Subject: Rod-handling robot for our hire rigs

We build and hire out core-drilling rigs. Rod handling still injures people and stops the drill. We want a floor-mounted six-axis robot arm with its own gripper, to take core rods from a rack and hand them to the mast. We need 1,500 a year.

The rating is 210 kg at 2,700 mm, measured to the wrist centre. The gripper counts within the 210 kg. The load's centre may lie 240 mm beyond the tool flange and 270 mm off its axis. The rods are N size: 69.9 mm across, 3 m long, 23 kg. The tool flange must follow ISO 9409-1-160, as some customers fit their own tools. The arm must serve the whole circle round it, at 75 deg/s or more on the main axes and 90 deg/s on the wrist axes.

The rigs stand outdoors in dust, spray and heat up to 50 °C, so we ask for IP65. Hire crews are not gentle. If the arm swings past its limit at full speed, we want to replace a cheap part and no more. If power or an oil line fails, the arm must stay where it is and the rod must stay gripped. The lines to the gripper wear, and must be changeable on site without touching the arm's own cables.

The deck is steel, and we can weld to it. What is fixed there must fit a 1.2 m square; connections may overhang. Everything you deliver, the control cabinet apart, must stay within 1,600 kg. The rig supplies oil at up to 250 bar. It also needs a separate signal while the arm is in the mast's 60 degree sector.

This is a mid-priced machine; downtime costs us more than the last few per cent. A machine works with its own foundry will build it. It won't pay for permanent moulds or press tools, and its fitters assemble by hand.

## Design

## What the load asks of each axis

The payload weighs 210 × 9.81 = 2.06 kN. Its centre lies 230 + 240 = 470 mm beyond the bend axis and 270 mm to the side, so its lever there is √(470² + 270²) = 542 mm.

The shoulder sits 350 mm off the turning axis, the link arm is 1,250 mm long, and the forearm spans √(1,100² + 55²) = 1,101 mm. The reach is 2,701 mm.

| Axis | Payload at its worst | Drive, at standstill |
|---|---|---|
| A2 shoulder | 2.06 × 2.89 = 6.0 kN m | 36 × 211 × 0.75 = 5.7 |
| A3 elbow | 2.06 × 1.64 = 3.4 | 5.7 |
| A4 roll | 2.06 × 0.54 = 1.1 | 11 × 179 × 0.75 = 1.5 |
| A5 bend | 1.1 | 11 × 161 × 0.75 = 1.3 |
| A6 flange | 2.06 × 0.27 = 0.56 | 11 × 97 × 0.75 = 0.80 |

Motor torques are in N m, and 0.75 is the assumed efficiency. Peaks are 2.5 times as high. A1 carries no weight. With an estimated 3,600 kg m² of stretched arm and payload, its 14 kN m peak reaches 86 deg/s in about 0.4 s.

The ratios bring every motor to about 3,000 rpm at full axis speed (84/6 × 211 = 2,950). Two motor sizes serve all six axes. The shoulder is overloaded before the arm's own weight is counted.

## Choices that shape the arm

| Question | Option | Result |
|---|---|---|
| Carrying the shoulder | Motor alone | 10 to 12 kN m with the arm: about twice the motor |
| | Coil spring | 44 kN on 30 mm wire, 195 mm coil: 8FD/πd³ = 809 MPa; too high |
| | **Gas-loaded oil cylinder** | 44 kN in a shell about 250 mm across |
| Wrist motors | At the wrist | 36 kg, 1.34 m further out: 0.47 kN m more on A2 and A3 |
| | **Behind the elbow** | Slim wrist, at the price of shafts, belts and bevel gears |
| Limit of A1 | Fixed block | Ends the travel short of a full turn |
| | **Tipping lever** | Allows ±185 degrees |
| Arm castings | Ductile iron | 7.1/2.7 = 2.6 times the weight for the same shape |
| | **Heat-treated aluminium** | Chosen; only base and column stay iron |

## The counterbalance

The cylinder has a 64 mm bore and a 38 mm rod. Oil acts on the 2,083 mm² ring between them and is pushed into four nitrogen accumulators. With the link level it reaches 212 bar, or 44 kN. On a 144 mm lever that is 6.4 kN m.

Drive and cylinder together hold 12.1 kN m, which leaves 6.1 for the arm's own weight. I estimate that at 4 to 6. At 6 nothing is left for the motor's lower torque in 50 °C heat, so the weight must be worked out and that torque had from the motor's maker.

The cylinder can also pull the wrong way, since its dead centre lies 13 degrees behind upright. With the link upright and the forearm level to the rear, it adds 38.7 kN × 47 mm = 1.8 kN m to the payload's 3.4. That leaves 0.5 of the drive's 5.7 for forearm and wrist, which I estimate at 0.9 to 1.3. A2 then passes its rated torque, though not its peak, so its brake must take over during long holds.

A rupture disc limits the oil to 350 bar. At that pressure the tube's bore sees 35 × (38.1² + 32²)/(38.1² − 32²) = 203 MPa, which is modest for tempered 42CrMo4.

## Three drives through one forearm

Two steel tubes and a bar, 44.45, 28.6 and 15.9 mm in diameter, run one inside another to the wrist. The middle motor drives the bar directly; the outer two use toothed belts. The bar takes 27.5 N m at the peak, or 16T/πd³ = 35 MPa between its key seats. A bronze steady halves its free span.

A5 and A6 go on through bevel gears and a belt in each fork cheek. Each belt is tensioned by an inner idler. Once that is let down, and the cover, any bridge under it and the pulley flange are off, the belt slips off sideways with every shaft in place.

The payload tilts the A4 reducer with 2.06 × (0.33 + 0.54) = 1.8 kN m at rest. Its supplier must confirm the rating with motion added.

## Past a full turn, and into the stop

A lug under the column tips a lever against one of two crush tubes. Each absorbs 180 kN × 25 mm = 4.5 kJ, against an estimated 4.1 kJ in the swinging arm, still to be worked out. The tube is then replaced. If the drive still pushes, it adds 14 kN m × 0.17 rad = 2.4 kJ, too much for the tube. A safety-rated monitor must cut any axis that leaves its range, with room for A4 and A6 to brake. A1 must be cut before it touches the tube, so within the 5 degrees past each half turn, or 5/86 = 0.06 s. A2's stops are too weak: the payload alone brings ½ × 210 × 4.24² = 1.9 kJ into a tyre under 12 mm thick, or over 157 kN on a seat sized for 57. They need crush tubes too; A3 and A5 need the same sum. A 60 degree cam under the turntable works a two-channel switch for the mast signal.

Eight M24 bolts hold the base, on a circle of 860 mm. I estimate the tilting moment at 25 kN m, which pulls the most loaded bolt with 4 × 25/(8 × 0.86) = 14.5 kN.

## Materials and processes

| Pieces | Material | Process and its demands |
|---|---|---|
| Base, column | Ductile iron | Sand cast, milled; 4 mm stock |
| Link arm, forearm, three wrist castings, cylinder shell | A356, aged to T6 outside | Sand cast, milled; 1.5 degree draft |
| Shafts, cylinder tube and rod | 42CrMo4 | Bar or drawn tube; most fits ground or honed |
| A1 gears | 16MnCr5 | Hobbed, hardened, ground |
| Pulleys behind the elbow, cylinder head | C45 | Turned; the pulleys' teeth are cut afterwards |
| Motor plate, wrist covers | 6061-T6 | Milled or turned |
| Ear, stop lever and lug | S355 | Cut from plate, then bored or milled |
| Sheet covers, brackets, gripper frame and jaws | S235 | Mostly laser-cut; bent or welded |

Sand patterns suit 1,500 sets a year without permanent moulds. Motors, reducers, bearings, bevel gears, belts, accumulators and valves are bought.

## A grip that survives a burst hose

Four forks seat the rod over about 0.9 m. One ram closes two roller jaws: 95 bar on 491 mm² gives 4.7 kN, and the levers turn that into 4.7 × 66/145 = 2.1 kN at most. With friction of 0.15 on both sides of the rod, about 0.6 kN is needed to slide it; it weighs 0.23 kN. A check valve on the ram itself traps the oil. Valves on the forearm reduce the rig's 250 bar to 95; the shutting side's must be ordered for that inlet pressure. Magnets hold the rod while the jaws are open, but an upright one slips: 2 × 400 N × 0.15 = 0.12 kN. An interlock must keep the jaws shut until mast or rack has the rod.

## Cables and hoses

The arm's harness rolls in a loop round A1, then climbs the link to the elbow. It also brings the gripper's oil and sensor lines as far as the forearm. From there they run in a separate 76 mm hose. A spring draws it back, and it can pay out 430 mm. I estimate that the wrist needs up to 406 mm, so the margin is small and must be tested at the ends of A5 and A6. The set unplugs at the forearm's valves, its sensor coupler and the gripper. Up to the forearm, these lines need their own conduit and clamps; whether a second loop fits round A1 has to be worked out.

## Assembly and service

Base and column come first, then link, forearm and wrist; the motors go in on the way. The cylinder is pinned in and only then charged; it is discharged before it is unpinned, with the arm supported. Gripper, hoses and covers follow. Sprung gauges re-zero A1 to A5, and a notch and a mark re-zero A6.

## Verdict on the brief

| Target | Verdict |
|---|---|
| 2,700 mm reach | Met: 2,701 mm |
| 210 kg, offset as given | Missed for long holds with the link near upright and the forearm to the rear, where A2 passes its rated torque; elsewhere to be worked out and tested, with A4's bearing |
| 75 and 90 deg/s | Geared for at least 84 and 100; to be tested at full load |
| Whole circle | Met: 370 degrees, less up to 10 for the early cut on A1 |
| 1,600 kg | Met: 1,450 kg, gripper and hoses estimated |
| 1.2 m square | Met: 1,020 mm plate |
| ISO flange, N rods | Met in size; the grip in motion is to be tested |
| IP65, 50 °C | To be tested |
| Power or oil failure | Brakes on all axes and a check valve; to be tested |
| Full-speed overrun | Missed on A1 if its drive still pushes; 10% energy margin if it is cut before the tube is touched; missed on A2; no stops on A4 and A6; all other stops, A1's included, to be worked out and tested |
| 60 degree signal | Met for A1's angle, give or take the cam's 3 degree ramps; missed when the forearm reaches over the rear into the sector, so A2 and A3 must feed the signal too |
| Gripper lines changed alone | Partly met: from the forearm on; up to there they share the arm's harness |
| Middle price | Not costed; needs quotes for castings and drives |

There are three more weak spots. The A1 cable loop flexes at a radius of 150 mm at most, tighter than I would like: the makers of cables and hoses must confirm its life, or the loop needs more height. Near the ends of A5 the gripper can meet the wrist, so programs must keep it clear, and the controller must block it when a crew drives by hand. The hose has little pay-out to spare.

Not yet in the model that follows, and all needed before its release:

- jaws that can't let go too early
- power cut before the end of each axis's travel
- crush tubes for A2
- a mast signal that heeds the forearm
- a separate way for the gripper's lines

design.py (build123d, millimetres) builds the pieces and their assembly, and ends with product, the parts list, where each made piece names the folder of its shop programs. Its other words: bodies: what moves as one, the first standing still; joins: how the copies of a body hold; joints: a tree, each at 0 in the pose drawn; stops: copies that meet at the end of a range; loops: pins that close a linkage; couples: gears, screws, belts and cables; followers: pushed along until they touch; order: each copy with the way it comes from, and how far; show: about six seconds of the product at work; stands: false if it is held, hung or bolted down; mounted: what a wall, door or bench holds; pushed: stays until it is moved on; yearly: how many are made in a year; spec: the ratings, loads, sizes and flows of such a product; drives: what moves each axis; tools: tool points with their payload; harnesses: wires and cables with their ends, holds and runs, cut to length. Part 1 of 6:

FILE: design.py
"""Six-axis industrial arm, 210 kg at 2700 mm, with hose package and core-rod gripper.

The arm points toward -X. The link arm and the counterbalance lie on its +Y side.
"""

import math
from dataclasses import dataclass
from functools import cache

from build123d import *


# ---------------------------------------------------------------- axes and pose
SHOULDER_X, SHOULDER_Z = -350, 750
LINK_LENGTH = 1250
FOREARM_LENGTH, FOREARM_DROP = 1100, 55
FLANGE_REACH = 230
BASE_TURN, LEAN, DIP, BEND, FLANGE_TURN = 129, 24, 9, 56, -116
GRIPPER_TURN = 120  # on the flange, so that the wrist winds the tool hose as far one way as the other

# ---------------------------------------------------------------- shop sizes
STOCK = 4  # machining stock on castings
DRAFT = 1.5
LEAD_IN, DEBURR = 0.5, 0.3
JOURNAL, PRESS, TIGHT = 0.015, 0.03, 0.06  # interference: inner rings and m6 dowels; keyed hubs and dowels; pins and bushes
SLIP, SLIDE = 0.025, 0.03  # play: outer rings, which go in with retaining compound; shafts that slide into their hubs
PILOT = 3  # depth of the seats that centre a reducer's carrier
PILOT_PLAY, LARGE_PILOT_PLAY = 0.14, 0.2  # spigots in milled pilots, up to 200 across and above
PRINT = 50  # length of core prints
THIN, SHEET, STOUT, STRAP, PLATE, SLAB = 1.9, 3.04, 4.76, 6.35, 12.7, 25.4
PITCH = {3: 0.5, 4: 0.7, 5: 0.8, 6: 1, 8: 1.25, 10: 1.5, 12: 1.75, 16: 2, 20: 2.5, 24: 3}
CLEAR = {3: 3.4, 4: 4.5, 5: 5.5, 6: 6.6, 8: 9, 10: 11, 12: 13.5, 16: 17.5, 20: 22, 24: 25}
HEAD = {3: (5.5, 2.5), 4: (7, 3), 5: (8.5, 4), 6: (10, 5), 8: (13, 6), 10: (16, 8), 12: (18, 10), 16: (24, 14), 20: (30, 17)}  # ISO 4762
# ISO 7093 for M5; ISO 7089, 300 HV, under bolts in light alloy
WASHERS = {5: (5.3, 15, 1.2), 8: (8.4, 16, 1.6), 10: (10.5, 20, 2), 12: (13, 24, 2.5), 16: (17, 30, 3)}
SPOT = {10: 21, 12: 26, 16: 32, 20: 32}
DOWEL_D, DOWEL_LENGTH, DOWEL_SUNK = 10, 30, 14
DIAMOND_PLAY, DIAMOND_LAND, DIAMOND_WAIST = 0.07, 2, 8
BONDED_SEAL = 1.5
SEAL_RAMP, SEAL_RISE = 4, 1.2  # lead-in of 17 degrees, over which a seal slides at assembly
CIRCLIPS = {62: (65, 2), 80: (83.5, 2.5)}  # DIN 472, by bore: groove diameter, thickness

X, Y, Z = Vector(1, 0, 0), Vector(0, 1, 0), Vector(0, 0, 1)
FLIP = Rot(180, 0, 0)
SUB = Mode.SUBTRACT

GROUND = Pos(0, 0, SLAB)  # all sizes count from the base frame's sole, which stands on the mounting plate
BASE = Rot(0, 0, BASE_TURN)
LINK = Pos(SHOULDER_X, 0, SHOULDER_Z) * Rot(0, LEAN, 0)
ELBOW = Pos(0, 0, LINK_LENGTH) * Rot(0, -LEAN - DIP, 0)
ARM = LINK * ELBOW
WRIST = ARM * Pos(-FOREARM_LENGTH, 0, -FOREARM_DROP)
SWING = WRIST * Rot(0, -BEND, 0)
FLANGE = SWING * Pos(-FLANGE_REACH, 0, 0) * Rot(0, -90, 0) * Rot(0, 0, FLANGE_TURN)
TOOL = FLANGE * Rot(0, 0, GRIPPER_TURN)


# ================================================================ ways of placing and sketching
def facing(origin, normal, across=None):
    """A place whose Z points along normal."""
    across = across or (Y if abs(Vector(normal).normalized().X) > 0.9 else X)
    normal = Vector(normal).normalized()
    return Location(Plane(origin, Vector(across) - normal * normal.dot(Vector(across)), normal))


def up(height):
    return Pos(0, 0, height)


def polar(radius, angle, about=(0, 0)):
    return about[0] + radius * math.cos(math.radians(angle)), about[1] + radius * math.sin(math.radians(angle))


def spaced(count, first=0):
    return tuple(first + 360 * k / count for k in range(count))


def bolt_circle(at, diameter, angles):
    return [at * Pos(*polar(diameter / 2, a)) for a in angles]


def grid(at, xs, ys):
    return [at * Pos(x, y) for x in xs for y in ys]


def lifted(places, height):
    return [p * up(height) for p in places]


def radial(radius, angle, height):
    """A place on a cylinder about Z: its Z points outward, its Y upward."""
    return Rot(0, 0, angle) * facing((radius, 0, height), X, Y)


def side(y):
    """The plane at y on which a sketch's x and y are X and Z. It faces -Y."""
    return Plane.XZ.offset(-y)


def outline(corners, plane=Plane.XY):
    """A face through corners (x, y) or (x, y, radius)."""
    face = Face(Wire.make_polygon([c[:2] for c in corners]))
    for corner in (c for c in corners if len(c) > 2):
        face = face.fillet_2d(corner[2], [face.vertices().sort_by_distance(corner[:2])[0]])
    return plane * (face if face.normal_at().Z > 0 else -face)


def both_flanks(corners):
    """The corners of an outline that is symmetric about Y, from those on its right."""
    return corners + [(-x, *rest) for x, *rest in corners[::-1]]


def oblong(length, width, radius, z=0):
    return outline([(u * length / 2, v * width / 2, radius) for u, v in ((-1, -1), (1, -1), (1, 1), (-1, 1))], Plane.XY.offset(z))


def pear(a, radius_a, b, radius_b, plane=Plane.XY):
    """A face round two circles."""
    way = math.degrees(math.atan2(b[1] - a[1], b[0] - a[0]))
    spread = math.degrees(math.acos((radius_a - radius_b) / math.dist(a, b)))
    first = [polar(radius_a, way + t, a) for t in (spread, 180, -spread)]
    second = [polar(radius_b, way + t, b) for t in (-spread, 0, spread)]
    return plane * Face(Wire([Edge.make_three_point_arc(*first), Edge.make_line(first[2], second[0]),
                              Edge.make_three_point_arc(*second), Edge.make_line(second[2], first[0])]))


def drum(diameter, low, high, at=Location()):
    return at * up(low) * Solid.make_cylinder(diameter / 2, high - low)


def boss(diameter, height, at):
    """A drafted round boss whose top lies at the place."""
    return at * up(-height) * Solid.make_cone(diameter / 2 + height * math.tan(math.radians(DRAFT)), diameter / 2, height)


def block(xs, ys, zs, at=Location()):
    return at * Pos(xs[0], ys[0], zs[0]) * Solid.make_box(xs[1] - xs[0], ys[1] - ys[0], zs[1] - zs[0])


def spun(corners, at=Location()):
    """A solid of revolution about Z through corners (radius, z) or (radius, z, fillet)."""
    return at * Solid.revolve(outline(corners, Plane.XZ), 360, Axis.Z)


def eased(rows, count):
    """Rows at even steps, on curves that pass through the given ones and never overshoot."""
    rates = [[(v - u) / (b[0] - a[0]) for u, v in zip(a, b)] for a, b in zip(rows, rows[1:])]
    inner = [[2 * p * q / (p + q) if p * q > 0 else 0 for p, q in zip(a, b)] for a, b in zip(rates, rates[1:])]
    slopes = [rates[0], *inner, rates[-1]]
    for i in range(count):
        s = rows[0][0] + (rows[-1][0] - rows[0][0]) * i / (count - 1)
        k = sum(row[0] < s for row in rows[1:-1])
        h = rows[k + 1][0] - rows[k][0]
        t = (s - rows[k][0]) / h
        yield [(1 + 2 * t) * (1 - t) ** 2 * a + t * (1 - t) ** 2 * h * p + t * t * (3 - 2 * t) * b + t * t * (t - 1) * h * q
               for a, b, p, q in zip(rows[k], rows[k + 1], slopes[k], slopes[k + 1])]


def sections(rows, along, parting=0, wall=0, count=12):
    """Loft sections along X or Z, drafted from the parting. A row: place, across from, to, y from, to, corner radii at both."""
    slope, faces = math.tan(math.radians(DRAFT)), []
    for s, a0, a1, y0, y1, r0, r1 in eased(rows, count):
        a0, a1, y0, y1, r0, r1 = a0 + wall, a1 - wall, y0 + wall, y1 - wall, max(r0 - wall, 5), max(r1 - wall, 5)
        near, far = (parting - y0) * slope, (y1 - parting) * slope
        plane = Plane(along * s, Z, -X) if along == X else Plane(along * s, X, Z)
        faces.append(outline([(a0, parting), (a0 + near, y0, r0), (a1 - near, y0, r0), (a1, parting),
                              (a1 - far, y1, r1), (a0 + far, y1, r1)], plane))
    return faces


# ================================================================ machined features
@dataclass
class Seat:
    """A round face or bore, cut down from its place. core: the hole that is there before; island: a spigot left standing;
    bored: too deep for an end mill; ease: the length of a 30 degree lead-in for a seal."""
    name: str
    at: Location
    d: float
    depth: float = 0
    core: float = 0
    above: float = STOCK
    island: float = 0
    fit: bool = False
    bored: bool = False
    ease: float = 0

    @property
    def lead_in(self):
        """Its length, and its angle from the axis."""
        return (self.ease, 30) if self.ease else (LEAD_IN, 45)

    def solids(self):
        r, top, (length, angle) = self.d / 2, self.above + 1, self.lead_in
        wall = [(r, -length), (r + (length + 0.2) * math.tan(math.radians(angle)), 0.2), (r, 0.2)] if self.fit else []
        return [spun([(self.island / 2, -self.depth), (r, -self.depth), *wall, (r, top), (self.island / 2, top)], self.at)]


@dataclass
class Flat:
    """An oblong face or pocket with round corners."""
    name: str
    at: Location
    length: float
    width: float
    depth: float = 0
    above: float = STOCK
    radius: float = 10

    def solids(self):
        x, y, floor = self.length / 2, self.width / 2, Plane.XY.offset(-self.depth)
        face = pear((y - x, 0), y, (x - y, 0), y, floor) if self.radius >= y else oblong(self.length, self.width, self.radius, -self.depth)
        return [self.at * Solid.extrude(face, Z * (self.depth + self.above + 1))]


@dataclass
class ClipGroove:
    """The groove of a circlip that lies on the place."""
    at: Location
    bore: int

    @property
    def d(self):
        return CIRCLIPS[self.bore][0]

    @property
    def width(self):
        return CIRCLIPS[self.bore][1] + 0.15

    def solids(self):
        return [drum(self.d, 0, self.width, self.at)]


@dataclass
class BackFace:
    """A round face under the place, cut from above through its bore."""
    name: str
    at: Location
    d: float
    width: float

    def solids(self):
        return [drum(self.d, -self.width, 0, self.at)]


@dataclass
class Holes:
    """Drilled holes. thread: the tapped length of an M d thread; fine: its pitch, if not coarse;
    sink: diameter and height of a spot face above the place."""
    name: str
    places: list
    d: float
    depth: float
    thread: float = 0
    sink: tuple = ()
    ream: bool = False
    above: float = 0
    fine: float = 0

    @property
    def drill(self):
        return round(self.d - (self.fine or PITCH[self.d]) + 0.01, 1) if self.thread else self.d

    def solids(self):
        r, core = self.d / 2, self.drill / 2
        top = self.sink[1] + 1 if self.sink else self.above + 0.5
        mouth = [(r, 0), (self.sink[0] / 2, 0), (self.sink[0] / 2, top)] if self.sink else [(r, top)]
        tapped = [(core, -self.thread), (r, -self.thread)] if self.thread else []
        hole = spun([(0, -self.depth - 0.6 * core), (core, -self.depth), *tapped, *mouth, (0, top)])
        return [at * hole for at in self.places]


def tapped(name, places, size, length, fine=0, **more):
    return Holes(name, places, size, length + 3 * (fine or PITCH[size]), length, fine=fine, **more)


def machine(features):
    for drilled in (False, True):
        if cuts := [solid for feature in features if isinstance(feature, Holes) == drilled for solid in feature.solids()]:
            add(cuts, mode=SUB)


@dataclass
class Round:
    """A turned piece along Z from start. Steps are (diameter, z at which it ends); free corners are chamfered."""
    start: float
    outside: list
    inside: tuple = ()
    chamfer: float = LEAD_IN
    recesses: tuple = ()  # grooves round the outside: root diameter, from, to

    def contour(self, steps, way):
        points, z = [], self.start
        for k, (d, end) in enumerate(steps):
            r, edge = d / 2, d / 2 - way * self.chamfer
            free_start = k == 0 or way * (d - steps[k - 1][0]) > 2 * LEAD_IN
            free_end = k == len(steps) - 1 or way * (d - steps[k + 1][0]) > 2 * LEAD_IN
            points += [(edge, z), (r, z + self.chamfer)] if free_start and d else [(r, z)]
            points += [(r, end - self.chamfer), (edge, end)] if free_end and d else [(r, end)]
            z = end
        return points

    def section(self):
        inside = self.inside or [(0, self.outside[-1][1])]
        outside = self.contour(self.outside, 1)
        for d, low, high in self.recesses:
            k = sum(z < low for _, z in outside)
            outside[k:k] = [(outside[k][0], low), (d / 2, low), (d / 2, high), (outside[k][0], high)]
        return outline(outside + self.contour(inside, -1)[::-1], Plane.XZ)


@dataclass
class Strap:
    """A bent strip: its middle line lies in XY of its place, its width along Z.
    Holes are (place, diameter); windows are (place, size across the strip, size along it)."""
    at: Location
    thickness: float
    width: float
    path: list
    holes: list
    windows: tuple = ()

    @property
    def radius(self):
        return round(1.5 * self.thickness)

    def section(self):
        points = [Vector(p) for p in self.path]
        normals = [Z.cross(b - a).normalized() for a, b in zip(points, points[1:])]
        flanks = []
        for way in (0.5, -0.5):
            bends = [(*tuple(p + (m + n) * (way * self.thickness / (1 + m.dot(n))))[:2],
                      self.radius + self.thickness * (m.cross(n).Z * way < 0))
                     for p, m, n in zip(points[1:], normals, normals[1:])]
            first, last = (tuple(points[k] + normals[k] * way * self.thickness)[:2] for k in (0, -1))
            flanks.append([first, *bends, last])
        return outline(flanks[0] + flanks[1][::-1])

    def punches(self):
        reach, local = self.thickness + 1, self.at.inverse()
        return [*(drum(d, -reach, reach, local * place) for place, d in self.holes),
                *(local * place * Solid.extrude(oblong(*sizes, 2, -reach), Z * 2 * reach) for place, *sizes in self.windows)]


@dataclass
class Plate:
    """A flat piece on z = 0: its outline (corners, a face or a diameter), cut holes (x, y, diameter), windows, and drilled holes."""
    thickness: float
    rim: object
    holes: tuple = ()
    windows: tuple = ()
    drilled: tuple = ()

    def blank(self):
        with BuildSketch() as flat:
            if isinstance(self.rim, list):
                add(outline(self.rim))
            elif isinstance(self.rim, Face):
                add(self.rim)
            else:
                Circle(self.rim / 2)
            for x, y, d in self.holes:
                with Locations((x, y)):
                    Circle(d / 2, mode=SUB)
            for window in self.windows:
                add(outline(window), mode=SUB)
        return flat.sketch.face()


def turned(shape, features=(), less=()):
    with BuildPart() as piece:
        revolve(shape.section(), Axis.Z)
        if less:
            add(list(less), mode=SUB)
        machine(features)
    return piece.part


def folded(strap):
    with BuildPart() as piece:
        extrude(strap.section(), strap.width / 2, both=True)
        add(strap.punches(), mode=SUB)
    return piece.part


def cut_out(plate):
    with BuildPart() as piece:
        extrude(plate.blank(), plate.thickness, dir=Z)
        machine(plate.drilled)
    return piece.part


def sleeve(bore, diameter, length):
    with BuildPart() as piece:
        with BuildSketch():
            Circle(diameter / 2)
            Circle(bore / 2, mode=SUB)
        extrude(amount=length)
    return piece.part


@dataclass(frozen=True)
class Key:
    """A DIN 6885 A key, of the high or the low series; sunk: how deep it sits in its shaft."""
    width: float
    height: float
    length: float
    sunk: float

    def seat(self, shaft, z):
        return Flat("key seat", facing((shaft / 2, 0, z), X, Z), self.length, self.width, self.sunk, 0, self.width / 2)

    def place(self, shaft, z):
        return self.seat(shaft, z).at * up(-self.sunk)

    def reach(self, bore):
        return round(bore / 2 + self.height - self.sunk + 0.3, 1)

    def way(self, bore, low, high):
        return block((0, self.reach(bore)), (-self.width / 2, self.width / 2), (low, high))


KEY_10, KEY_8, KEY_6, KEY_5 = Key(10, 6, 28, 3.5), Key(8, 5, 22, 3), Key(6, 6, 28, 3.5), Key(5, 5, 20, 3)
MAIN_KEY, WRIST_KEY = Key(10, 8, 36, 5), Key(8, 7, 32, 4)  # these come with the motors


# ================================================================ sizes of the bought drives
@dataclass(frozen=True)
class Motor:
    """Servo motor with brake and resolver. IEC 60072 flange on z = 0, shaft toward +Z."""
    name: str
    flange: float
    body: float
    length: float
    spigot: float
    circle: float
    screw: int
    hole: float
    shaft: float
    shaft_length: float
    key: Key
    sockets: tuple  # y and z of the power socket and of the resolver socket
    torque: float
    kg: float

    def screws(self, at):
        return bolt_circle(at, self.circle, spaced(4, 45))

    def seats(self, at, core):
        return [Seat("motor pilot", at, self.spigot, 5, core, 0, fit=True),
                tapped("motor screws", self.screws(at), self.screw, 2.5 * self.screw)]


MOTOR_FLANGE = 14
SPIGOT_GROOVE = (3, 0.8, 3.5)  # under the spigot's diameter, from, to: squeezes a 2 mm O-ring by 25%
GASKET = 0.5
MAIN_MOTOR = Motor("AC servo motor 600 V 5.5 kW, 36 Nm and 18 A at stall, with 24 V 40 Nm brake and resolver",
                   190, 166, 280, 180, 215, 12, 13.5, 32, 58, MAIN_KEY, ((-22, -190), (22, -244)), 36, 28)
WRIST_MOTOR = Motor("AC servo motor 600 V 2.5 kW, 11 Nm and 6 A at stall, with 24 V 13 Nm brake and resolver",
                    126, 124, 215, 110, 130, 8, 10, 24, 50, WRIST_KEY, ((-22, -128), (14, -178)), 11, 12)


@dataclass(frozen=True)
class Reducer:
    """Two-stage cycloidal reducer, sealed and filled with its oil.
    The case's flange bears on z = 0."""
    axis: str
    ratio: int
    flange: float
    thick: float
    body: float
    spigot: float
    carrier: float
    out: float
    case_bolts: tuple  # circle, thread, angles, screw length
    carrier_bolts: tuple  # circle, thread, angles, screw length, grip
    bore: float
    key: Key
    kg: float
    washers: bool = False
    socket: tuple = ()  # from and to, where the input's keyed bore is blind
    inserts: tuple = ()  # the case screws that go into steel inserts
    pin: float | None = None  # angle of a dowel hole in the flange
    dowels: tuple = ()  # angles on the carrier's bolt circle
    dowel_play: float = 0  # over the dowels' nominal size, where the carrier is ordered with slip holes (E7)
    notch: float | None = None  # angle of the zero notch in the flange's rim

    @property
    def play(self):
        return LARGE_PILOT_PLAY if self.body > 200 else PILOT_PLAY

    def case_ring(self, at, z=0, but=()):
        return bolt_circle(at * up(z), self.case_bolts[0], [a for k, a in enumerate(self.case_bolts[2]) if k not in but])

    def carrier_ring(self, at, z=None):
        return bolt_circle(at * up(self.out + (self.carrier_bolts[4] if z is None else z)), self.carrier_bolts[0], self.carrier_bolts[2])

    def dowel_ring(self, at, z=0):
        return bolt_circle(at * up(self.out + z), self.carrier_bolts[0], self.dowels)

    def case_seats(self, at, face, above=STOCK, but=()):
        cored = self.body - 2 * STOCK
        return [Seat(f"{self.axis} reducer face", at, face, 0, cored, above),
                Seat(f"{self.axis} reducer pilot", at, self.body, self.spigot + 1, cored, 0, fit=True),
                tapped(f"{self.axis} case screws", self.case_ring(at, but=but), self.case_bolts[1], self.case_bolts[3] - self.thick + 3)]

    def carrier_seats(self, at, face, core, sink):
        top, size = at * up(self.out - PILOT) * FLIP, self.carrier_bolts[1]
        return [Seat(f"{self.axis} carrier face", top, face, 0, core),
                Seat(f"{self.axis} carrier pilot", top, self.carrier, PILOT, core, 0, fit=True),
                Holes(f"{self.axis} carrier screws", self.carrier_ring(at), CLEAR[size], self.carrier_bolts[4] + 0.5, sink=(SPOT[size], sink))]


A4_BORE, A5_BORE = 44, 28  # of the hubs on the two long tubes
LUG_DOWEL = (20, 40)
A1 = Reducer("A1", 127, 480, 40, 400, 40, 340, 130, (440, 16, spaced(16, 11.25), 70), (270, 20, spaced(12), 60, 30), 32, KEY_10, 140,
             socket=(-40, 30), pin=225, notch=-5)
A2 = Reducer("A2", 211, 420, 30, 345, 32, 300, 100, (384, 16, spaced(16), 55), (220, 16, tuple(range(20, 301, 20)), 50, 23), 32, MAIN_KEY,
             95, True, socket=(-32, 10), notch=115)
# The elbow's case screws are drawn to 63 kN. Their 27 of thread in the alloy strip at 100 kN; at the four where the casting is
# only 19 thick, steel inserts bear 80 kN
A3 = Reducer("A3", 211, 325, 28, 270, 10, 240, 100, (298, 12, spaced(16, 11.25), 55), (180, 16, spaced(12), 55, 30), 32, KEY_10, 57, True,
             socket=(-10, 56), inserts=(0, 1, 14, 15), notch=90)
INSERT_D, INSERT_LENGTH, INSERT_SUNK = 16, 18, 0.5
A4 = Reducer("A4", 179, 212, 18, 174, 38, 162, 40, (194, 8, spaced(24), 35), (144, 10, (63, 81, 99, 117, 243, 261, 279, 297), 50, 34),
             A4_BORE, KEY_10, 14, True, dowels=(51, 231), dowel_play=SLIDE, notch=0)
A5 = Reducer("A5", 161, 212, 18, 170, 22, 150, 34, (194, 8, spaced(16), 35), (116, 12, tuple(range(66, 295, 38)), 35, 16), 20, KEY_6, 12,
             True, socket=(-14, 32), dowels=(85, 275))
A6 = Reducer("A6", 97, 200, 18, 154, 40, 142, 40, (180, 8, spaced(12, 15), 35), (122, 10, spaced(12, 15), 35, 18), 20, KEY_6, 11,
             socket=(-40, 8), notch=0)

# Zeroing: with the link upright and forearm and flange level and straight ahead, the pin of a gauge cartridge on each of A1 to A5
# drops into a notch of the next link. On A6 a bridge gauge joins the notch and a mark in the tool flange
GAUGE_THREAD, GAUGE_GAP, NOTCH_DEPTH = 17, 1.5, 1.5
GAUGE_SCREWS = [(x, 44) for x in (-11, 11)]
GAUGE_HOLDER = Plate(STRAP, [(-11, -12, 8), (11, -12, 8), (20, 54, 6), (-20, 54, 6)], [(*p, CLEAR[6]) for p in GAUGE_SCREWS], (),
                     [Holes("cartridge", [up(STRAP)], 10, 13, 10)])


def gauge_seat(reducer, at, height):
    """Where a cartridge's collar bears, over the notch; its Y points toward the carrier."""
    return at * radial(reducer.flange / 2 + GAUGE_GAP + GAUGE_THREAD, reducer.notch, height)


def holder_screws(seat):
    return [seat * Pos(*p, -STRAP) for p in GAUGE_SCREWS]


# ================================================================ base
BASE_R, BASE_FLOOR, BASE_RIM, BASE_SEAT = 378, 24, 80, 190
FOOT_R, FOOT_WIDTH, FOOT_HEIGHT = 472, 170, 55
FEET = spaced(4, 45)
A1_AT = up(BASE_SEAT + A1.out) * FLIP
ANCHORS = [Rot(0, 0, a) * Pos(428, y, FOOT_HEIGHT - 3) for a in FEET for y in (-42, 42)]
DRAIN_HOLES = bolt_circle(up(BASE_FLOOR), 580, (*range(14, 240, 45), 268, 330))
SKIRT_ANGLES, SKIRT_SCREW_Z = (32, 82, 98, 148), 68
BOX_X, BOX_HALF, BOX_HEIGHT, SHELF = (345, 590), 130, 190, BASE_FLOOR + 2
BOX_FLOOR_SCREWS = grid(up(SHELF), (390, 555), (-108, 108))
BOX_HOOD_SCREWS = grid(up(SHELF), (420, 565), (-BOX_HALF - 14, BOX_HALF + 14))
CLAMP_SCREWS = (-22, 22)
# The harness rolls round the A1 reducer in a loop with a hard spiral guard. Where the loop's bend never comes, a tray carries its upper leg
# over the stop and the gauge, so that 0.5 m at most hangs free between the clamp and the bend
LOOP_R, LOOP_START = 286, 40
TRAY_RADII, TRAY_SPAN, TRAY_TOP, TRAY_LIP = (254, 346), (-72, 30), 317, (10, 35, 35)  # lip: straight, length, angle
TRAY_FEET = [Rot(0, 0, a) * Pos(r, 0, BASE_FLOOR) * Rot(0, 0, turn) for a, r, turn in ((-58, 330, 90), (-32, 330, -90), (22, 266, 0))]
TRAY_FOOT_HOLES = grid(Location(), (22, 42), [0])
TRAY_SCREWS = [foot * at for foot in TRAY_FEET for at in TRAY_FOOT_HOLES]
LOOP_CLAMP = Rot(0, 0, LOOP_START) * Pos(LOOP_R, 0, SHELF) * Rot(0, 0, 90)
SWITCH_SHELF = Rot(0, 0, 168) * Pos(444, 0, SHELF)
SWITCH_SCREWS = grid(SWITCH_SHELF, [8], (-45, 45))
EARTH_SCREW = Pos(356, -95, SHELF)
A1_GAUGE = gauge_seat(A1, A1_AT, 27)
GAUGE_FOOT = Rot(0, 0, -A1.notch) * Pos(294, 0, SHELF)
GAUGE_FOOT_SCREWS = grid(GAUGE_FOOT, (-12, 12), [0])
# Trailing stop of A1: a lug under the reducer's flange tips this lever against one crash buffer or the other, so that the column can
# pass 180 degrees each way. A buffer's tube folds, and stops the outstretched arm and its payload from full speed within 10 degrees.
# The drive's peak torque alone doesn't fold the tube; a folded buffer is renewed
A1_RANGE, LUG_BOLTS, LUG_ANGLE = 185, (9, 10), -A1.pin
STOP_AT = radial(236, LUG_ANGLE + 180, 73) * Rot(-10, 0, 0)
STOP_HUB, STOP_TIP, STOP_LENGTH, STOP_TILT, STOP_THICK, STOP_PLAY = 26, 16, 174, 29.5, 38.1, 3
STOP_PIN, STOP_CHEEK = (25, 90), 68
STOP_FLANK = [(STOP_HUB, -STOP_HUB, 24), (STOP_HUB, 148, 20), (STOP_TIP, STOP_LENGTH, 10)]
STOP_LEVER = Plate(STOP_THICK, both_flanks(STOP_FLANK), (), (),
                   [Seat("pivot", up(STOP_THICK), STOP_PIN[0] + 0.1, STOP_THICK + 0.5, above=0, fit=True)])
CRASH_D, CRASH_WALL, CRASH_LENGTH, CRASH_ARM, CRASH_STUD = 54, 5.5, 52, 100, 18
CRASH_BUFFERS = [STOP_AT * Rot(0, 0, -way * STOP_TILT)
                 * facing((way * (STOP_HUB + CRASH_LENGTH), CRASH_ARM, STOP_PLAY + STOP_THICK / 2), X * -way, Z) for way in (1, -1)]
LUG_PLATE, LUG_NOSE, LUG_WING, LUG_BAR, LUG_GRIP, LUG_STOCK = 50.8, 47, 40, 24, 10, 2
LUG_AT = radial(A1.body / 2 + 1, LUG_ANGLE, A1_AT.position.Z - A1.thick)
LUG_SCREWS = [A1.case_ring(A1_AT, A1.thick + LUG_GRIP)[k] for k in LUG_BOLTS]
LUG_PIN = bolt_circle(A1_AT * up(A1.thick), A1.case_bolts[0], [A1.pin])[0] * FLIP
STOP_LUG = Plate(LUG_PLATE, both_flanks([(16, -83, 3), (29, -LUG_BAR, 3), (64, -LUG_BAR, 2), (64, LUG_STOCK)]), (), (),
                 [Flat("seat", facing((0, 0, LUG_PLATE / 2), Y), 148, 72, above=LUG_STOCK),
                  Flat("nose", Pos(0, -40, LUG_NOSE), 90, 106, above=LUG_PLATE - LUG_NOSE),
                  *(Flat("wing", Pos(x, -11, LUG_WING), 42, 48, above=LUG_PLATE - LUG_WING) for x in (-54, 54)),
                  Holes("dowel", [LUG_AT.inverse() * LUG_PIN], LUG_DOWEL[0] - PRESS, LUG_DOWEL[1] / 2 + 3, ream=True),
                  Holes("screws", [LUG_AT.inverse() * at for at in LUG_SCREWS], CLEAR[16], LUG_GRIP + 3, sink=(26, LUG_BAR - LUG_GRIP + 2))])
BASE_CUTS = [Seat("sole", FLIP, 2 * FOOT_R + 30, 0, 670), *A1.carrier_seats(A1_AT, 450, 120, 6),
             Holes("anchor holes", ANCHORS, CLEAR[24], FOOT_HEIGHT, sink=(50, 3)),
             Flat("box shelf", Pos(467, 0, SHELF), 270, 322), tapped("box screws", BOX_FLOOR_SCREWS + BOX_HOOD_SCREWS, 6, 13),
             tapped("earth screw", [EARTH_SCREW], 6, 13),
             Flat("switch shelf", SWITCH_SHELF, 70, 170), tapped("switch bracket screws", SWITCH_SCREWS, 6, 13),
             Flat("clamp pad", LOOP_CLAMP, 70, 38), tapped("clamp screws", grid(LOOP_CLAMP, CLAMP_SCREWS, [0]), 6, 13),
             Flat("gauge pad", GAUGE_FOOT, 56, 42), tapped("gauge bracket screws", GAUGE_FOOT_SCREWS, 6, 13)]
BASE_JIG = [Holes("drain holes", DRAIN_HOLES, 9, BASE_FLOOR), tapped("tray screws", TRAY_SCREWS, 6, 13),
            Holes("stop pivot", [STOP_AT * up(STOP_CHEEK)], STOP_PIN[0] - PRESS, STOP_PIN[1] + 10, ream=True),
            tapped("crash buffers", CRASH_BUFFERS, 12, CRASH_STUD + 2),
            Holes("locating holes", bolt_circle(up(FOOT_HEIGHT), 900, FEET), 14, FOOT_HEIGHT + STOCK + 1),
            tapped("cover screws", [radial(BASE_R, a + half, SKIRT_SCREW_Z) for half in (0, 180) for a in SKIRT_ANGLES], 6, 13)]


def stop_horns():
    """Two horns on the pedestal's flank that back the crash buffers, and the cheek that carries the outer end of the lever's pin."""
    low, high = ((STOP_AT.inverse() * CRASH_BUFFERS[0] * Pos(0, v)).position for v in (-30, 30))
    horn = [(low.X - 6, -70), (178, -70), (154, high.Y, 10), (high.X, high.Y, 4), (low.X, low.Y)]
    sector = outline([(234, BASE_FLOOR - 4), (345, BASE_FLOOR - 4), (345, BASE_SEAT), (204, BASE_SEAT)], Plane.XZ)
    with BuildPart() as horns:
        for way in (1, -1):
            extrude(STOP_AT * outline([(way * u, *rest) for u, *rest in horn], Plane.XY.offset(-110)), 160)
        extrude(STOP_AT * outline(both_flanks([(56, -70), (32, 32, 26)]), Plane.XY.offset(STOP_CHEEK)), STOP_THICK + 2 * STOP_PLAY - STOP_CHEEK)
        revolve(Rot(0, 0, LUG_ANGLE + 180 - 39) * sector, Axis.Z, 2 * 39, mode=Mode.INTERSECT)
    return horns.part


@cache
def base_casting():
    top = BASE_SEAT + PILOT + STOCK
    with BuildPart() as base:
        # Floor, rim and hollow pedestal
        revolve(outline([(60, top), (214, top, 8), (244, BASE_FLOOR, 20), (BASE_R - 22, BASE_FLOOR, 10), (BASE_R - 19, BASE_RIM, 4),
                         (BASE_R - 0.5, BASE_RIM, 3), (BASE_R + 1, -STOCK), (347, -STOCK), (340, 4), (222, 4, 14),
                         (192, 156, 16), (62, 156)], Plane.XZ), Axis.Z)
        half = FOOT_WIDTH / 2
        foot = outline([(338, -half - 45, 4), (FOOT_R, -half, 30), (FOOT_R, half, 30), (338, half + 45, 4), (366, 0)],
                       Plane.XY.offset(-STOCK))
        for angle in FEET:
            extrude(Rot(0, 0, angle) * foot, FOOT_HEIGHT + STOCK, taper=2)
        extrude(outline([(-163, BASE_FLOOR), (163, BASE_FLOOR), (166, 90), (-166, 90)], Plane.YZ.offset(295)), 100, mode=SUB)
        for at, x0, x1, half in ((Location(), 336, 598, 159), (SWITCH_SHELF * up(-SHELF), -30, 28, 80)):
            extrude(at * outline([(x0, -half, 12), (x1, -half, 12), (x1, half, 12), (x0, half, 12)], Plane.XY.offset(4)), SHELF, taper=2)
        extrude(SWITCH_SHELF * outline([(-90, -70), (-10, -70), (-10, 70), (-90, 70)], Plane.XY.offset(4 - SHELF)), 18, taper=2)
        for at, length, width in ((LOOP_CLAMP, 64, 32), (GAUGE_FOOT, 50, 36)):
            extrude(at * oblong(length, width, 8, -4), 4 + STOCK, taper=3)
        add(stop_horns())
    return base.part


@cache
def make_base_frame():
    with BuildPart() as base:
        add(base_casting())
        machine(BASE_CUTS + BASE_JIG)
    return base.part


@cache
def make_stop_lever():
    return cut_out(STOP_LEVER)


@cache
def make_stop_lug():
    return cut_out(STOP_LUG)


# ================================================================ rotating column
# Each buffer's steel core stands in a bore, which takes the shear of the drive's peak torque: 57 kN at A2, 73 kN at A3
BUFFER_SPIGOT, BUFFER_SUNK, BUFFER_GRIP = 32, 12, 24


def buffer_seats(places):
    return [*(seat for at in places for seat in (Seat("buffer pad", at, 72),
                                                 Seat("buffer bore", at, BUFFER_SPIGOT, BUFFER_SUNK, above=0, fit=True))),
            tapped("buffer screws", [at * up(-BUFFER_SUNK) for at in places], 16, 28)]


SHOULDER = (SHOULDER_X, SHOULDER_Z)
TABLE_R, TABLE_LOW, TABLE_TOP = 418, 340, 352
FOOT_DRUM_R, DECK_Z = 342, 432
COLUMN_NEAR, COLUMN_FAR, COLUMN_WALL = -250, 60, 24
BARREL_R, BARREL_NEAR_R, WINDOW_R = 238, 200, 168
# A rib inside the barrel feeds the window's heavy lip from the reducer's ring: its angle, and radius from the axis, y and
# half width at both ends
FEED_RIB_ANGLE, FEED_RIB = 51, ((204, 18, 34), (191, -180, 19))
REAR_TOP, REAR_FOOT, WELL_REAR = (366, 690), (412, 346), 282
A1_MOTOR_OFFSET = 75
A1_MOTOR_AT = facing((0, -A1_MOTOR_OFFSET, DECK_Z + 4), -Z)
A2_MOTOR_AT = facing((SHOULDER_X, 10, SHOULDER_Z), Y)
A2_AT = facing((SHOULDER_X, 65, SHOULDER_Z), Y)
BALANCER_PIVOT, BALANCER_Y, BALANCER_HALF, PIN_SEAT = (330, 652), 235, 140, 34
EAR_LEAD = 16  # the ear's foot lies so far ahead of its pin
EAR_AT = facing((BALANCER_PIVOT[0] - EAR_LEAD, BALANCER_Y + BALANCER_HALF + 1, 466), Y)
NEAR_TRUNNION_AT = facing((BALANCER_PIVOT[0], BALANCER_Y - BALANCER_HALF - 1, BALANCER_PIVOT[1]), Y)
EAR_SCREWS, EAR_DOWELS, EAR_HALF = (-16, 16), (-45, 45), 68
FORK_PADS, FORK_PAD_Y, FORK_PAD_HOLES = (-83, 60), -255, (483, 645)
A2_BUFFER_R, A3_BUFFER_R = 250, 195
A2_BUFFERS = [facing((x, 65, z), Y) for x, z in (polar(A2_BUFFER_R, a, SHOULDER) for a in (-3, 169))]
REAR_FACE = facing((REAR_FOOT[0], 0, REAR_FOOT[1]), (REAR_TOP[1] - REAR_FOOT[1], 0, REAR_FOOT[0] - REAR_TOP[0]), Y)
REAR_SCREWS = [(-200, 160), (-200, 280), (40, 280), (40, 60)]
CAM_R, CAM_STARTS, CAM_SPAN, CAM_SCREWS = 410, (-55, 116), 165, (7, 82.5, 158)
CAM_HOLES = [at * FLIP for at in bolt_circle(up(TABLE_LOW), 2 * CAM_R, [start + a for start in CAM_STARTS for a in CAM_SCREWS])]
CONDUIT_R, CONDUIT_CLAMPS = 385, (-92, 148)
TABLE_CLAMPS = [Rot(0, 0, a) * Pos(CONDUIT_R, 0, TABLE_TOP) * Rot(0, 0, -90) for a in CONDUIT_CLAMPS]
DECK_CLAMP = LOOP_CLAMP * up(404 - SHELF) * FLIP
LIFTING_BOSS = Pos(SHOULDER_X + 18, -62, SHOULDER_Z + BARREL_R + 4)
COLUMN_PLUGS = [Pos(140, -30, DECK_Z - 2), LIFTING_BOSS * up(-12)]
# The A1 gear bath is filled, gauged and vented through the deck, and drains level with its floor, behind the rear cover
A1_DRAIN = radial(245, -24, A1_AT.position.Z + A1.spigot + 11)
COLUMN_CUTS = [
    *A1.case_seats(A1_AT, 510), Seat("cam band face", up(TABLE_LOW) * FLIP, 2 * TABLE_R + 20, 0, 644, 6, island=580),
    Flat("deck clamp pad", DECK_CLAMP, 70, 38, above=2), tapped("clamp screws", grid(DECK_CLAMP, CLAMP_SCREWS, [0]), 6, 14),
    tapped("cam band screws", CAM_HOLES, 6, 15), *A2.case_seats(A2_AT, 450), *buffer_seats(A2_BUFFERS),
    Seat("trunnion face", NEAR_TRUNNION_AT, 94), Seat("trunnion bore", NEAR_TRUNNION_AT, PIN_SEAT, 72, above=0, fit=True),
    Seat("gate stub", EAR_AT * up(STOCK), 54, above=42), Flat("ear face", EAR_AT, 2 * EAR_HALF + 20, 76),
    tapped("ear screws", grid(EAR_AT, EAR_SCREWS, [0]), 16, 30),
    Holes("ear dowels", grid(EAR_AT, EAR_DOWELS, [0]), 20 - PRESS, 38, ream=True),
    Seat("A2 motor face", A2_MOTOR_AT * FLIP, 270, 0, 110), *MAIN_MOTOR.seats(A2_MOTOR_AT * FLIP, 110),
    *(Flat("fork-lift pad", facing((x, FORK_PAD_Y, 560), -Y), 60, 250) for x in FORK_PADS),
    Holes("lashing hole", [facing((322, -230, 610), -Y)], 24, 48, above=14)]
COLUMN_TOP_CUTS = [
    [Flat("A1 motor face", A1_MOTOR_AT * FLIP, 196, 194), *MAIN_MOTOR.seats(A1_MOTOR_AT * FLIP, 110),
     tapped("grease plug", COLUMN_PLUGS[:1], 16, 26, sink=(26, 2))],
    [Seat("lifting boss", LIFTING_BOSS, 70, 12, above=3), tapped("lifting thread", COLUMN_PLUGS[1:], 16, 34)],
    [tapped("eye bolt thread", [Pos(335, -190, 673)], 12, 20, sink=(34, 9))],
    *([Flat("clamp pad", at, 66, 34, above=5), tapped("clamp screws", grid(at, CLAMP_SCREWS, [0]), 6, 14)] for at in TABLE_CLAMPS)]
DECK_HOLES = [Pos(x, y, DECK_Z + 2) for x, y in ((0, 290), (-205, 205), (120, 264), (205, -190))]  # tooling holes
BARREL_HOLES = bolt_circle(A2_MOTOR_AT * up(20), 304, spaced(8))  # plugged tooling holes
# A rolled strip on the barrel's brow keeps drips off the A2 reducer's joint
BROW_AT, BROW_R, BROW_SPAN, BROW_Z = A2_AT * Rot(0, 0, -112), 236.7, 28, (-38, 5)
BROW_SCREWS = [(a, -28) for a in (-9, 9)]
BROW_HOLES = [radial(BROW_R, a, z) for a, z in BROW_SCREWS]
COLUMN_JIG = [Holes("tooling holes", DECK_HOLES, 9, 30), Holes("plugged tooling holes", BARREL_HOLES, 10, 30, 22),
              Holes("fork-lift screws", [facing((x, FORK_PAD_Y - STOCK, z), -Y) for x in FORK_PADS for z in FORK_PAD_HOLES], 16, 42, 30),
              Holes("drain", [A1_DRAIN], 16, 53, 18), tapped("brow strip screws", [BROW_AT * at for at in BROW_HOLES], 6, 13),
              tapped("rear cover screws", [REAR_FACE * Pos(*p) for p in REAR_SCREWS], 6, 12)]


def column_profile(y, radius, toe, back):
    """The column's side view at y: round the shoulder barrel, then down its back to the rear face."""
    chin, brow = polar(radius, 232, SHOULDER), polar(radius, 50, SHOULDER)
    lean = (REAR_FOOT[0] - REAR_TOP[0]) / (REAR_TOP[1] - REAR_FOOT[1])
    nape = (REAR_TOP[0] + (REAR_TOP[1] - back[-1][1] + 32) * lean, back[-1][1] - 32)
    curve = lambda points, ways: Edge.make_spline([Vector(p) for p in points], [Vector(w) for w in ways])
    return side(y) * Face(Wire([
        curve([(toe, REAR_FOOT[1]), (toe - 14, 440), chin], [(0, 1), polar(1, 142)]),
        Edge.make_three_point_arc(chin, polar(radius, 140, SHOULDER), brow),
        curve([brow, *back], [polar(1, -40), (1, -0.1)]), curve([back[-1], nape], [(1, -0.1), (lean, -1)]),
        Edge.make_line(nape, REAR_FOOT), Edge.make_line(REAR_FOOT, (toe, REAR_FOOT[1]))]))


def column_plan(inset):
    """All that lies behind the bowed near wall."""
    bow = [(-640, -140 + inset), (70, COLUMN_NEAR + inset), (520, -217 + inset)]
    rim = [bow[2], (520, 500), (-640, 500), bow[0]]
    return Solid.extrude(Face(Wire([Edge.make_three_point_arc(*bow), *(Edge.make_line(a, b) for a, b in zip(rim, rim[1:]))])), Z * 1200)


def well_profile(y, radius, under, toe, bridge):
    """The motor well's side view at y: from the barrel over the deck, and up round the rear bridge."""
    top, low = polar(radius + 3, 62, SHOULDER), polar(radius - 4, under, SHOULDER)
    roll = [polar(44, a, (WELL_REAR + 44, bridge - 42)) for a in (180, 140, 100)]
    floor, sky = [low, (toe, DECK_Z), (WELL_REAR, DECK_Z), roll[0]], [roll[2], (roll[2][0], 780), (top[0], top[1] + 70), top]
    return side(y) * Face(Wire([Edge.make_three_point_arc(top, polar(radius - 6, 0, SHOULDER), low), *map(Edge.make_line, floor, floor[1:]),
                                Edge.make_three_point_arc(*roll), *map(Edge.make_line, sky, sky[1:])]))


def motor_pad():
    return Pos(0, -A1_MOTOR_OFFSET) * oblong(192, 192, 12, DECK_Z - 4)


def barrel_ribs():
    return [spun([(0, 0), (26, 0), (22, 175, 16), (0, 175)], facing((-222, -10, 910), -Y)),
            spun([(0, 0), (15, 0), (13, 115, 10), (0, 115)], facing((-138, -195, 712), Y))]


def feed_rib():
    with BuildPart() as rib:
        for radius, y, half in FEED_RIB:
            with BuildSketch(side(y)), Locations(polar(radius, FEED_RIB_ANGLE, SHOULDER)):
                Circle(half)
        loft()
    return rib.part


@cache
def motor_well():
    with BuildPart() as well:
        loft([well_profile(COLUMN_NEAR, BARREL_NEAR_R, -72, -205, 676),
              well_profile(COLUMN_FAR - COLUMN_WALL - 2, BARREL_R + 2, -92, -288, 704)], ruled=True)
        add(column_plan(COLUMN_WALL), mode=Mode.INTERSECT)
        fillet(well.edges().filter_by(lambda e: e.bounding_box().size.Z > 300), 30)
    return well.part


@cache
def column_rooms():
    """The motor well, the shoulder motor's pocket with the A2 reducer's recess, and the room under the deck."""
    with BuildPart() as well:
        add(motor_well())
        extrude(outline([(-186, DECK_Z), (24, DECK_Z), (24, 640, 25), (-186, 630, 25)], Plane.YZ.offset(270)), 180)
        extrude(outline([(270, 600), (350, 600), (350, 670, 8), (270, 670)], side(26)), 100)
        x, _, z = EAR_AT.position
        loft([side(y) * (Pos(x, z - drop) * oblong(width, height, 8)) for y, drop, width, height in ((20, 10, 96, 50), (320, 0, 88, 20))])
        # The harness comes up from under the deck here, and leaves by the notch
        extrude(outline([(246, TABLE_TOP + 4), (470, TABLE_TOP + 4), (470, 484), (288, 484, 12), (288, 440), (246, 440, 6)], side(24)), 300)
        extrude(motor_pad(), 8 + STOCK, mode=SUB)
        add(barrel_ribs(), mode=SUB)
    with BuildPart() as pocket:
        add(spun([(0, -280), (WINDOW_R, -280), (WINDOW_R, -185), (190, -160, 20), (213, 4, 14), (130, 4), (126, -STOCK),
                  (55, -STOCK), (55, 20), (A2.body / 2 - STOCK, 20), (A2.body / 2 - STOCK, 59), (A2.body / 2 - STOCK - 2, 59 + PRINT),
                  (0, 59 + PRINT)], A2_MOTOR_AT))
        extrude(pear(SHOULDER, WINDOW_R - 2, (-200, 632), 38, side(-110)), 158)
        extrude(pear((-140, 612), 42, (-85, 612), 42, Plane.YZ.offset(-250)), 170)
        add(feed_rib(), mode=SUB)
    ring, pilot = A1_AT.position.Z - STOCK, A1.body / 2 - STOCK
    with BuildPart() as under:
        add(spun([(0, ring - PRINT), (326, ring - PRINT), (326, 412, 12), (243, 412, 10), (245, ring), (pilot, ring), (pilot, 413, 12),
                  (0, 413)]))
        add(drum(110, -STOCK, 30, A1_MOTOR_AT))
        extrude(DECK_CLAMP * oblong(64, 32, 8, -10), 12, mode=SUB)
    return well.part, pocket.part, under.part

@cache
def column_outside():
    with BuildPart() as column:
        far_back = [(-70, 868), (60, 800), (190, 735), (335, 696)]
        loft([column_profile(COLUMN_NEAR - 5, BARREL_NEAR_R, -222, [(-121, 792), (-22, 730), (100, 698), (335, 672)]),
              column_profile(0, BARREL_R, -312, [(x, z + 3) for x, z in far_back]),
              column_profile(COLUMN_FAR, BARREL_R - 3, -309, far_back)], ruled=True)
        add(column_plan(0), mode=Mode.INTERSECT)
        fillet(max(column.faces().filter_by(GeomType.CYLINDER), key=lambda f: f.area).edges(), 12)
        fillet(column.faces().sort_by(Axis.Y)[-1].edges(), 10)
        add(motor_well(), mode=SUB)
        for rim in ((70, COLUMN_NEAR + COLUMN_WALL, 702), (60, COLUMN_FAR - COLUMN_WALL, 800)):
            fillet(column.edges().sort_by_distance(rim)[0], 10)
        add(spun([(TABLE_R - 8, TABLE_LOW), (520, TABLE_LOW), (520, TABLE_TOP + 5), (TABLE_R - 8, TABLE_TOP + 5)]), mode=SUB)
        # Turntable and foot drum
        add(spun([(0, TABLE_LOW - 40), (300, TABLE_LOW - 40), (300, TABLE_LOW - 6), (TABLE_R, TABLE_LOW - 2), (TABLE_R, TABLE_TOP - 1, 5),
                  (FOOT_DRUM_R, TABLE_TOP + 2, 8), (FOOT_DRUM_R, DECK_Z - 5, 12), (0, DECK_Z + 10)]))
        extrude(motor_pad(), 8 + STOCK)
        add(boss(430, 20, A2_AT * up(STOCK)))
        add([boss(52, 69, at * up(STOCK)) for at in A2_BUFFERS])
        add(boss(80, 62, NEAR_TRUNNION_AT * up(STOCK)))
        # The arm that reaches under the counterbalance
        x, _, z = EAR_AT.position
        loft([outline([(x - w, low, 12), (x + w, low, 12), (x + w, high, 12), (x - w, high, 12)], side(y))
              for y, w, low, high in ((COLUMN_FAR - 12, EAR_HALF + 8, z - 70, z + 37),
                                      (EAR_AT.position.Y + STOCK, EAR_HALF, z - 26, z + 28))], ruled=True)
        for x in FORK_PADS:
            extrude(pear((x, 462), 24, (x, FORK_PAD_HOLES[1] + 4), 24, side(FORK_PAD_Y + 20)), 20 + STOCK, taper=4)
        add(spun([(0, -30), (56, -30), (47, 0, 5), (0, 0)], LIFTING_BOSS))
        add(barrel_ribs())
    return column.part


@cache
def column_casting():
    with BuildPart() as column:
        add(column_outside())
        for room in column_rooms():
            add(room, mode=SUB)
    return column.part


@cache
def make_column():
    with BuildPart() as column:
        add(column_casting())
        machine(sum(COLUMN_TOP_CUTS, COLUMN_CUTS + COLUMN_JIG))
    return column.part


# ================================================================ link arm
LINK_PARTING, LINK_FAR = 205, 305
LINK_FOOT_R, LINK_HEAD_R = 222, 150
LINK_ROWS = [(135, -172, 168, 119, LINK_FAR, 22, 18), (230, -200, 140, 119, LINK_FAR, 24, 18), (330, -192, 120, 120, LINK_FAR, 24, 18),
             (480, -178, 110, 123, LINK_FAR, 24, 18), (700, -152, 106, 132, LINK_FAR, 24, 18), (900, -134, 108, 160, LINK_FAR, 20, 18),
             (1090, -128, 120, 197, LINK_FAR, 6, 18), (1250, -132, 132, 198, LINK_FAR, 6, 18)]
LINK_FOOT, LINK_HEAD, LINK_A2 = facing((0, 0, 0), Y), facing((0, 0, LINK_LENGTH), Y), facing((0, 65, 0), Y)
A3_AT = facing((0, 100, 0), Y)
LINK_A3 = up(LINK_LENGTH) * A3_AT
CRANK = (159, 14)  # the counterbalance's pin
EAR_INSIDE = 265
CRANK_AT = facing((CRANK[0], LINK_FAR - 4, CRANK[1]), Y)
CRANK_SCREWS = bolt_circle(CRANK_AT, 60, (90, 270))
# Two haunches carry the flanks past the carrier's screws into the hub. The front one slopes down to its toe. The rear one backs the
# counterbalance's ear and has a round throat behind the rod's eye; a web blends the ear into the arm's end
HAUNCH_FRONT, HAUNCH_REAR, HAUNCH_TOP, HAUNCH_ROOT, HAUNCH_TOE = (-169, -135), (110, 156), 294, 140, -90
HAUNCH_LIP, HAUNCH_THROAT, HAUNCH_RAMP, HAUNCH_FILLET, EAR_WEB_R = 42, 80, 18, 24, 136
HUB_WALL_Y = 188  # the hub's wall runs on through the lowest pockets, and closes them off from the reducer
LINK_HOLE = facing((-52, 124, 417), -Y)
LINK_CAP_AT = facing((0, LINK_FAR + 2, LINK_LENGTH), Y)
LINK_CAP_SCREWS = bolt_circle(LINK_CAP_AT, 256, spaced(4, 45))
LINK_RIBS, RIB, LINK_WALL = (150, 340, 520, 700, 880, 1070), 16, 24
LINK_CLAMPS = [facing((-30, LINK_FAR - 2, z), Y, Z) for z in (LINK_RIBS[2], LINK_RIBS[4])]
A2_GAUGE = gauge_seat(A2, LINK_A2, 23)
A3_GAUGE = gauge_seat(A3, LINK_A3, 20)
A3_PEGS = (76, 104)
A2_LUG, A2_LUG_ROOT, A2_LUG_TIP = polar(A2_BUFFER_R, 66), 146, 76
SHOULDER_CAP, SHOULDER_CAP_AT = (110, 10), LINK_FOOT * up(LINK_PARTING)  # it closes the hub
# Both gauge seats are milled with the cutter's side, in one set-up with the reducers' pilots
GAUGE_FLATS = [Flat("A2 gauge seat", A2_GAUGE * facing((0, 58, 12 - STRAP), -Y), 72, 24, above=32),
               Flat("A3 gauge seat", A3_GAUGE * facing((0, 11, 8), -Y), 36, 16, above=24, radius=6)]
LINK_CUTS = [
    *A2.carrier_seats(LINK_A2, 354, 100, 17), *A3.carrier_seats(LINK_A3, 312, 100, 5),
    Seat("pin face", CRANK_AT, 82), Seat("pin hole in the ear", CRANK_AT, 39.4, 38, above=0),
    Seat("pin hole in the hub", CRANK_AT * up(-139) * FLIP, 39.4, 45), Seat("pin bore", CRANK_AT, 40, 130, 39, 0, bored=True),
    tapped("pin screws", CRANK_SCREWS, 8, 18), Seat("cap face", LINK_CAP_AT, 312, 0, 216, 6), tapped("cap screws", LINK_CAP_SCREWS, 6, 14),
    *(Flat("clamp pad", at, 66, 34, above=2) for at in LINK_CLAMPS),
    tapped("clamp screws", [p for at in LINK_CLAMPS for p in grid(at, CLAMP_SCREWS, [0])], 6, 14),
    Seat("plug hole", LINK_HOLE, 52, 28), Seat("shoulder cap seat", SHOULDER_CAP_AT, *SHOULDER_CAP, 100, 0, fit=True, ease=1.5),
    *GAUGE_FLATS, tapped("gauge holder screws", holder_screws(A2_GAUGE), 6, 12), Holes("gauge", [A3_GAUGE], 10, 20, 17)]
# Holes by which the casting is bolted down for milling
LINK_JIG = [Holes("tooling holes", [*bolt_circle(facing((0, 114, 0), -Y), 412, (160, 215, 280, 340)),
                                    facing((0, 108, LINK_LENGTH - A3_BUFFER_R), -Y)], 9, 116)]


def link_ribs():
    """Both ends (x, z) of each cross rib, and the y of the near face there."""
    rows, inset = {round(row[0]): row for row in eased(LINK_ROWS, LINK_ROWS[-1][0] - LINK_ROWS[0][0] + 1)}, LINK_WALL - RIB / 2
    return [((rows[z][1] + inset, z), (rows[z][2] - inset, z), rows[z][3]) for z in LINK_RIBS]


def link_pockets():
    """Two triangles between each pair of cross ribs, with the y of their floors."""
    for (a, b, _), (d, c, near) in zip(link_ribs(), link_ribs()[1:]):
        for corners in ((a, b, c), (a, c, d)):
            yield corners, near + 20


def shrunk(corners, inset, radius, y):
    """A triangle with its sides moved in by inset and its corners rounded."""
    sides = [math.dist(corners[k - 2], corners[k - 1]) for k in range(3)]
    centre = sum((Vector(c) * s for c, s in zip(corners, sides)), Vector()) / sum(sides)
    half = sum(sides) / 2
    share = 1 - inset / math.sqrt(math.prod(half - s for s in sides) / half)
    return outline([(*tuple(centre + (Vector(c) - centre) * share)[:2], radius) for c in corners], side(y))


def link_haunches():
    low, hub, ear = LINK_PARTING - 5, LINK_PARTING - 1, EAR_INSIDE + 1
    throat = [(hub, HAUNCH_LIP), (hub + HAUNCH_RAMP, HAUNCH_THROAT, HAUNCH_FILLET), (ear, HAUNCH_THROAT, HAUNCH_FILLET), (ear, HAUNCH_LIP)]
    front = [(low, HAUNCH_TOE), (HAUNCH_TOP, HAUNCH_ROOT), (low, HAUNCH_ROOT)]
    rear = [(low, HAUNCH_LIP), *throat, (HAUNCH_TOP, HAUNCH_LIP), *front[1:]]
    with BuildPart() as haunches:
        add(block((0, HAUNCH_REAR[1]), (ear, HAUNCH_TOP), (HAUNCH_LIP, HAUNCH_ROOT)))
        add(drum(2 * EAR_WEB_R, low, LINK_FAR, LINK_FOOT), mode=SUB)
        for corners, (x0, x1) in ((front, HAUNCH_FRONT), (rear, HAUNCH_REAR)):
            extrude(outline(corners, Plane.YZ.offset(x0)), x1 - x0, dir=X)
    return haunches.part


@cache
def link_outside():
    with BuildPart() as link:
        loft(sections(LINK_ROWS, Z, LINK_PARTING, count=16))
        add(spun([(0, 114), (LINK_FOOT_R - 3, 114, 10), (LINK_FOOT_R, LINK_PARTING), (0, LINK_PARTING)], LINK_FOOT))
        add(spun([(0, 193), (LINK_HEAD_R - 1, 193), (LINK_HEAD_R, LINK_PARTING), (LINK_HEAD_R - 4, LINK_FAR + 6), (0, LINK_FAR + 6)],
                 LINK_HEAD))
        extrude(pear(CRANK, 47, (104, 195), 46, side(EAR_INSIDE)), -(LINK_FAR - 1 - EAR_INSIDE), taper=DRAFT)
        add(link_haunches())
        # Lugs that meet the buffers
        extrude(pear(A2_LUG, 25, (100, 285), 15, side(A2_LUG_ROOT)), A2_LUG_ROOT - A2_LUG_TIP, taper=DRAFT)
        add([spun([(0, 108), (21, 108), (22, 142), (32, 203), (0, 203)], at) for at in bolt_circle(LINK_HEAD, 2 * A3_BUFFER_R, A3_PEGS)])
        z = A3_GAUGE.position.Z
        extrude(outline([(-44, z - STOCK - 2), (44, z - STOCK - 2), (44, z + 15), (-44, z + 15)], side(203)), 95, taper=DRAFT)
        extrude(A2_GAUGE * Rot(DRAFT, 0, 0) * outline(both_flanks([(20, 34, 4), (23, 115)]), Plane.XY.offset(3 - STRAP)), -18)
    return link.part
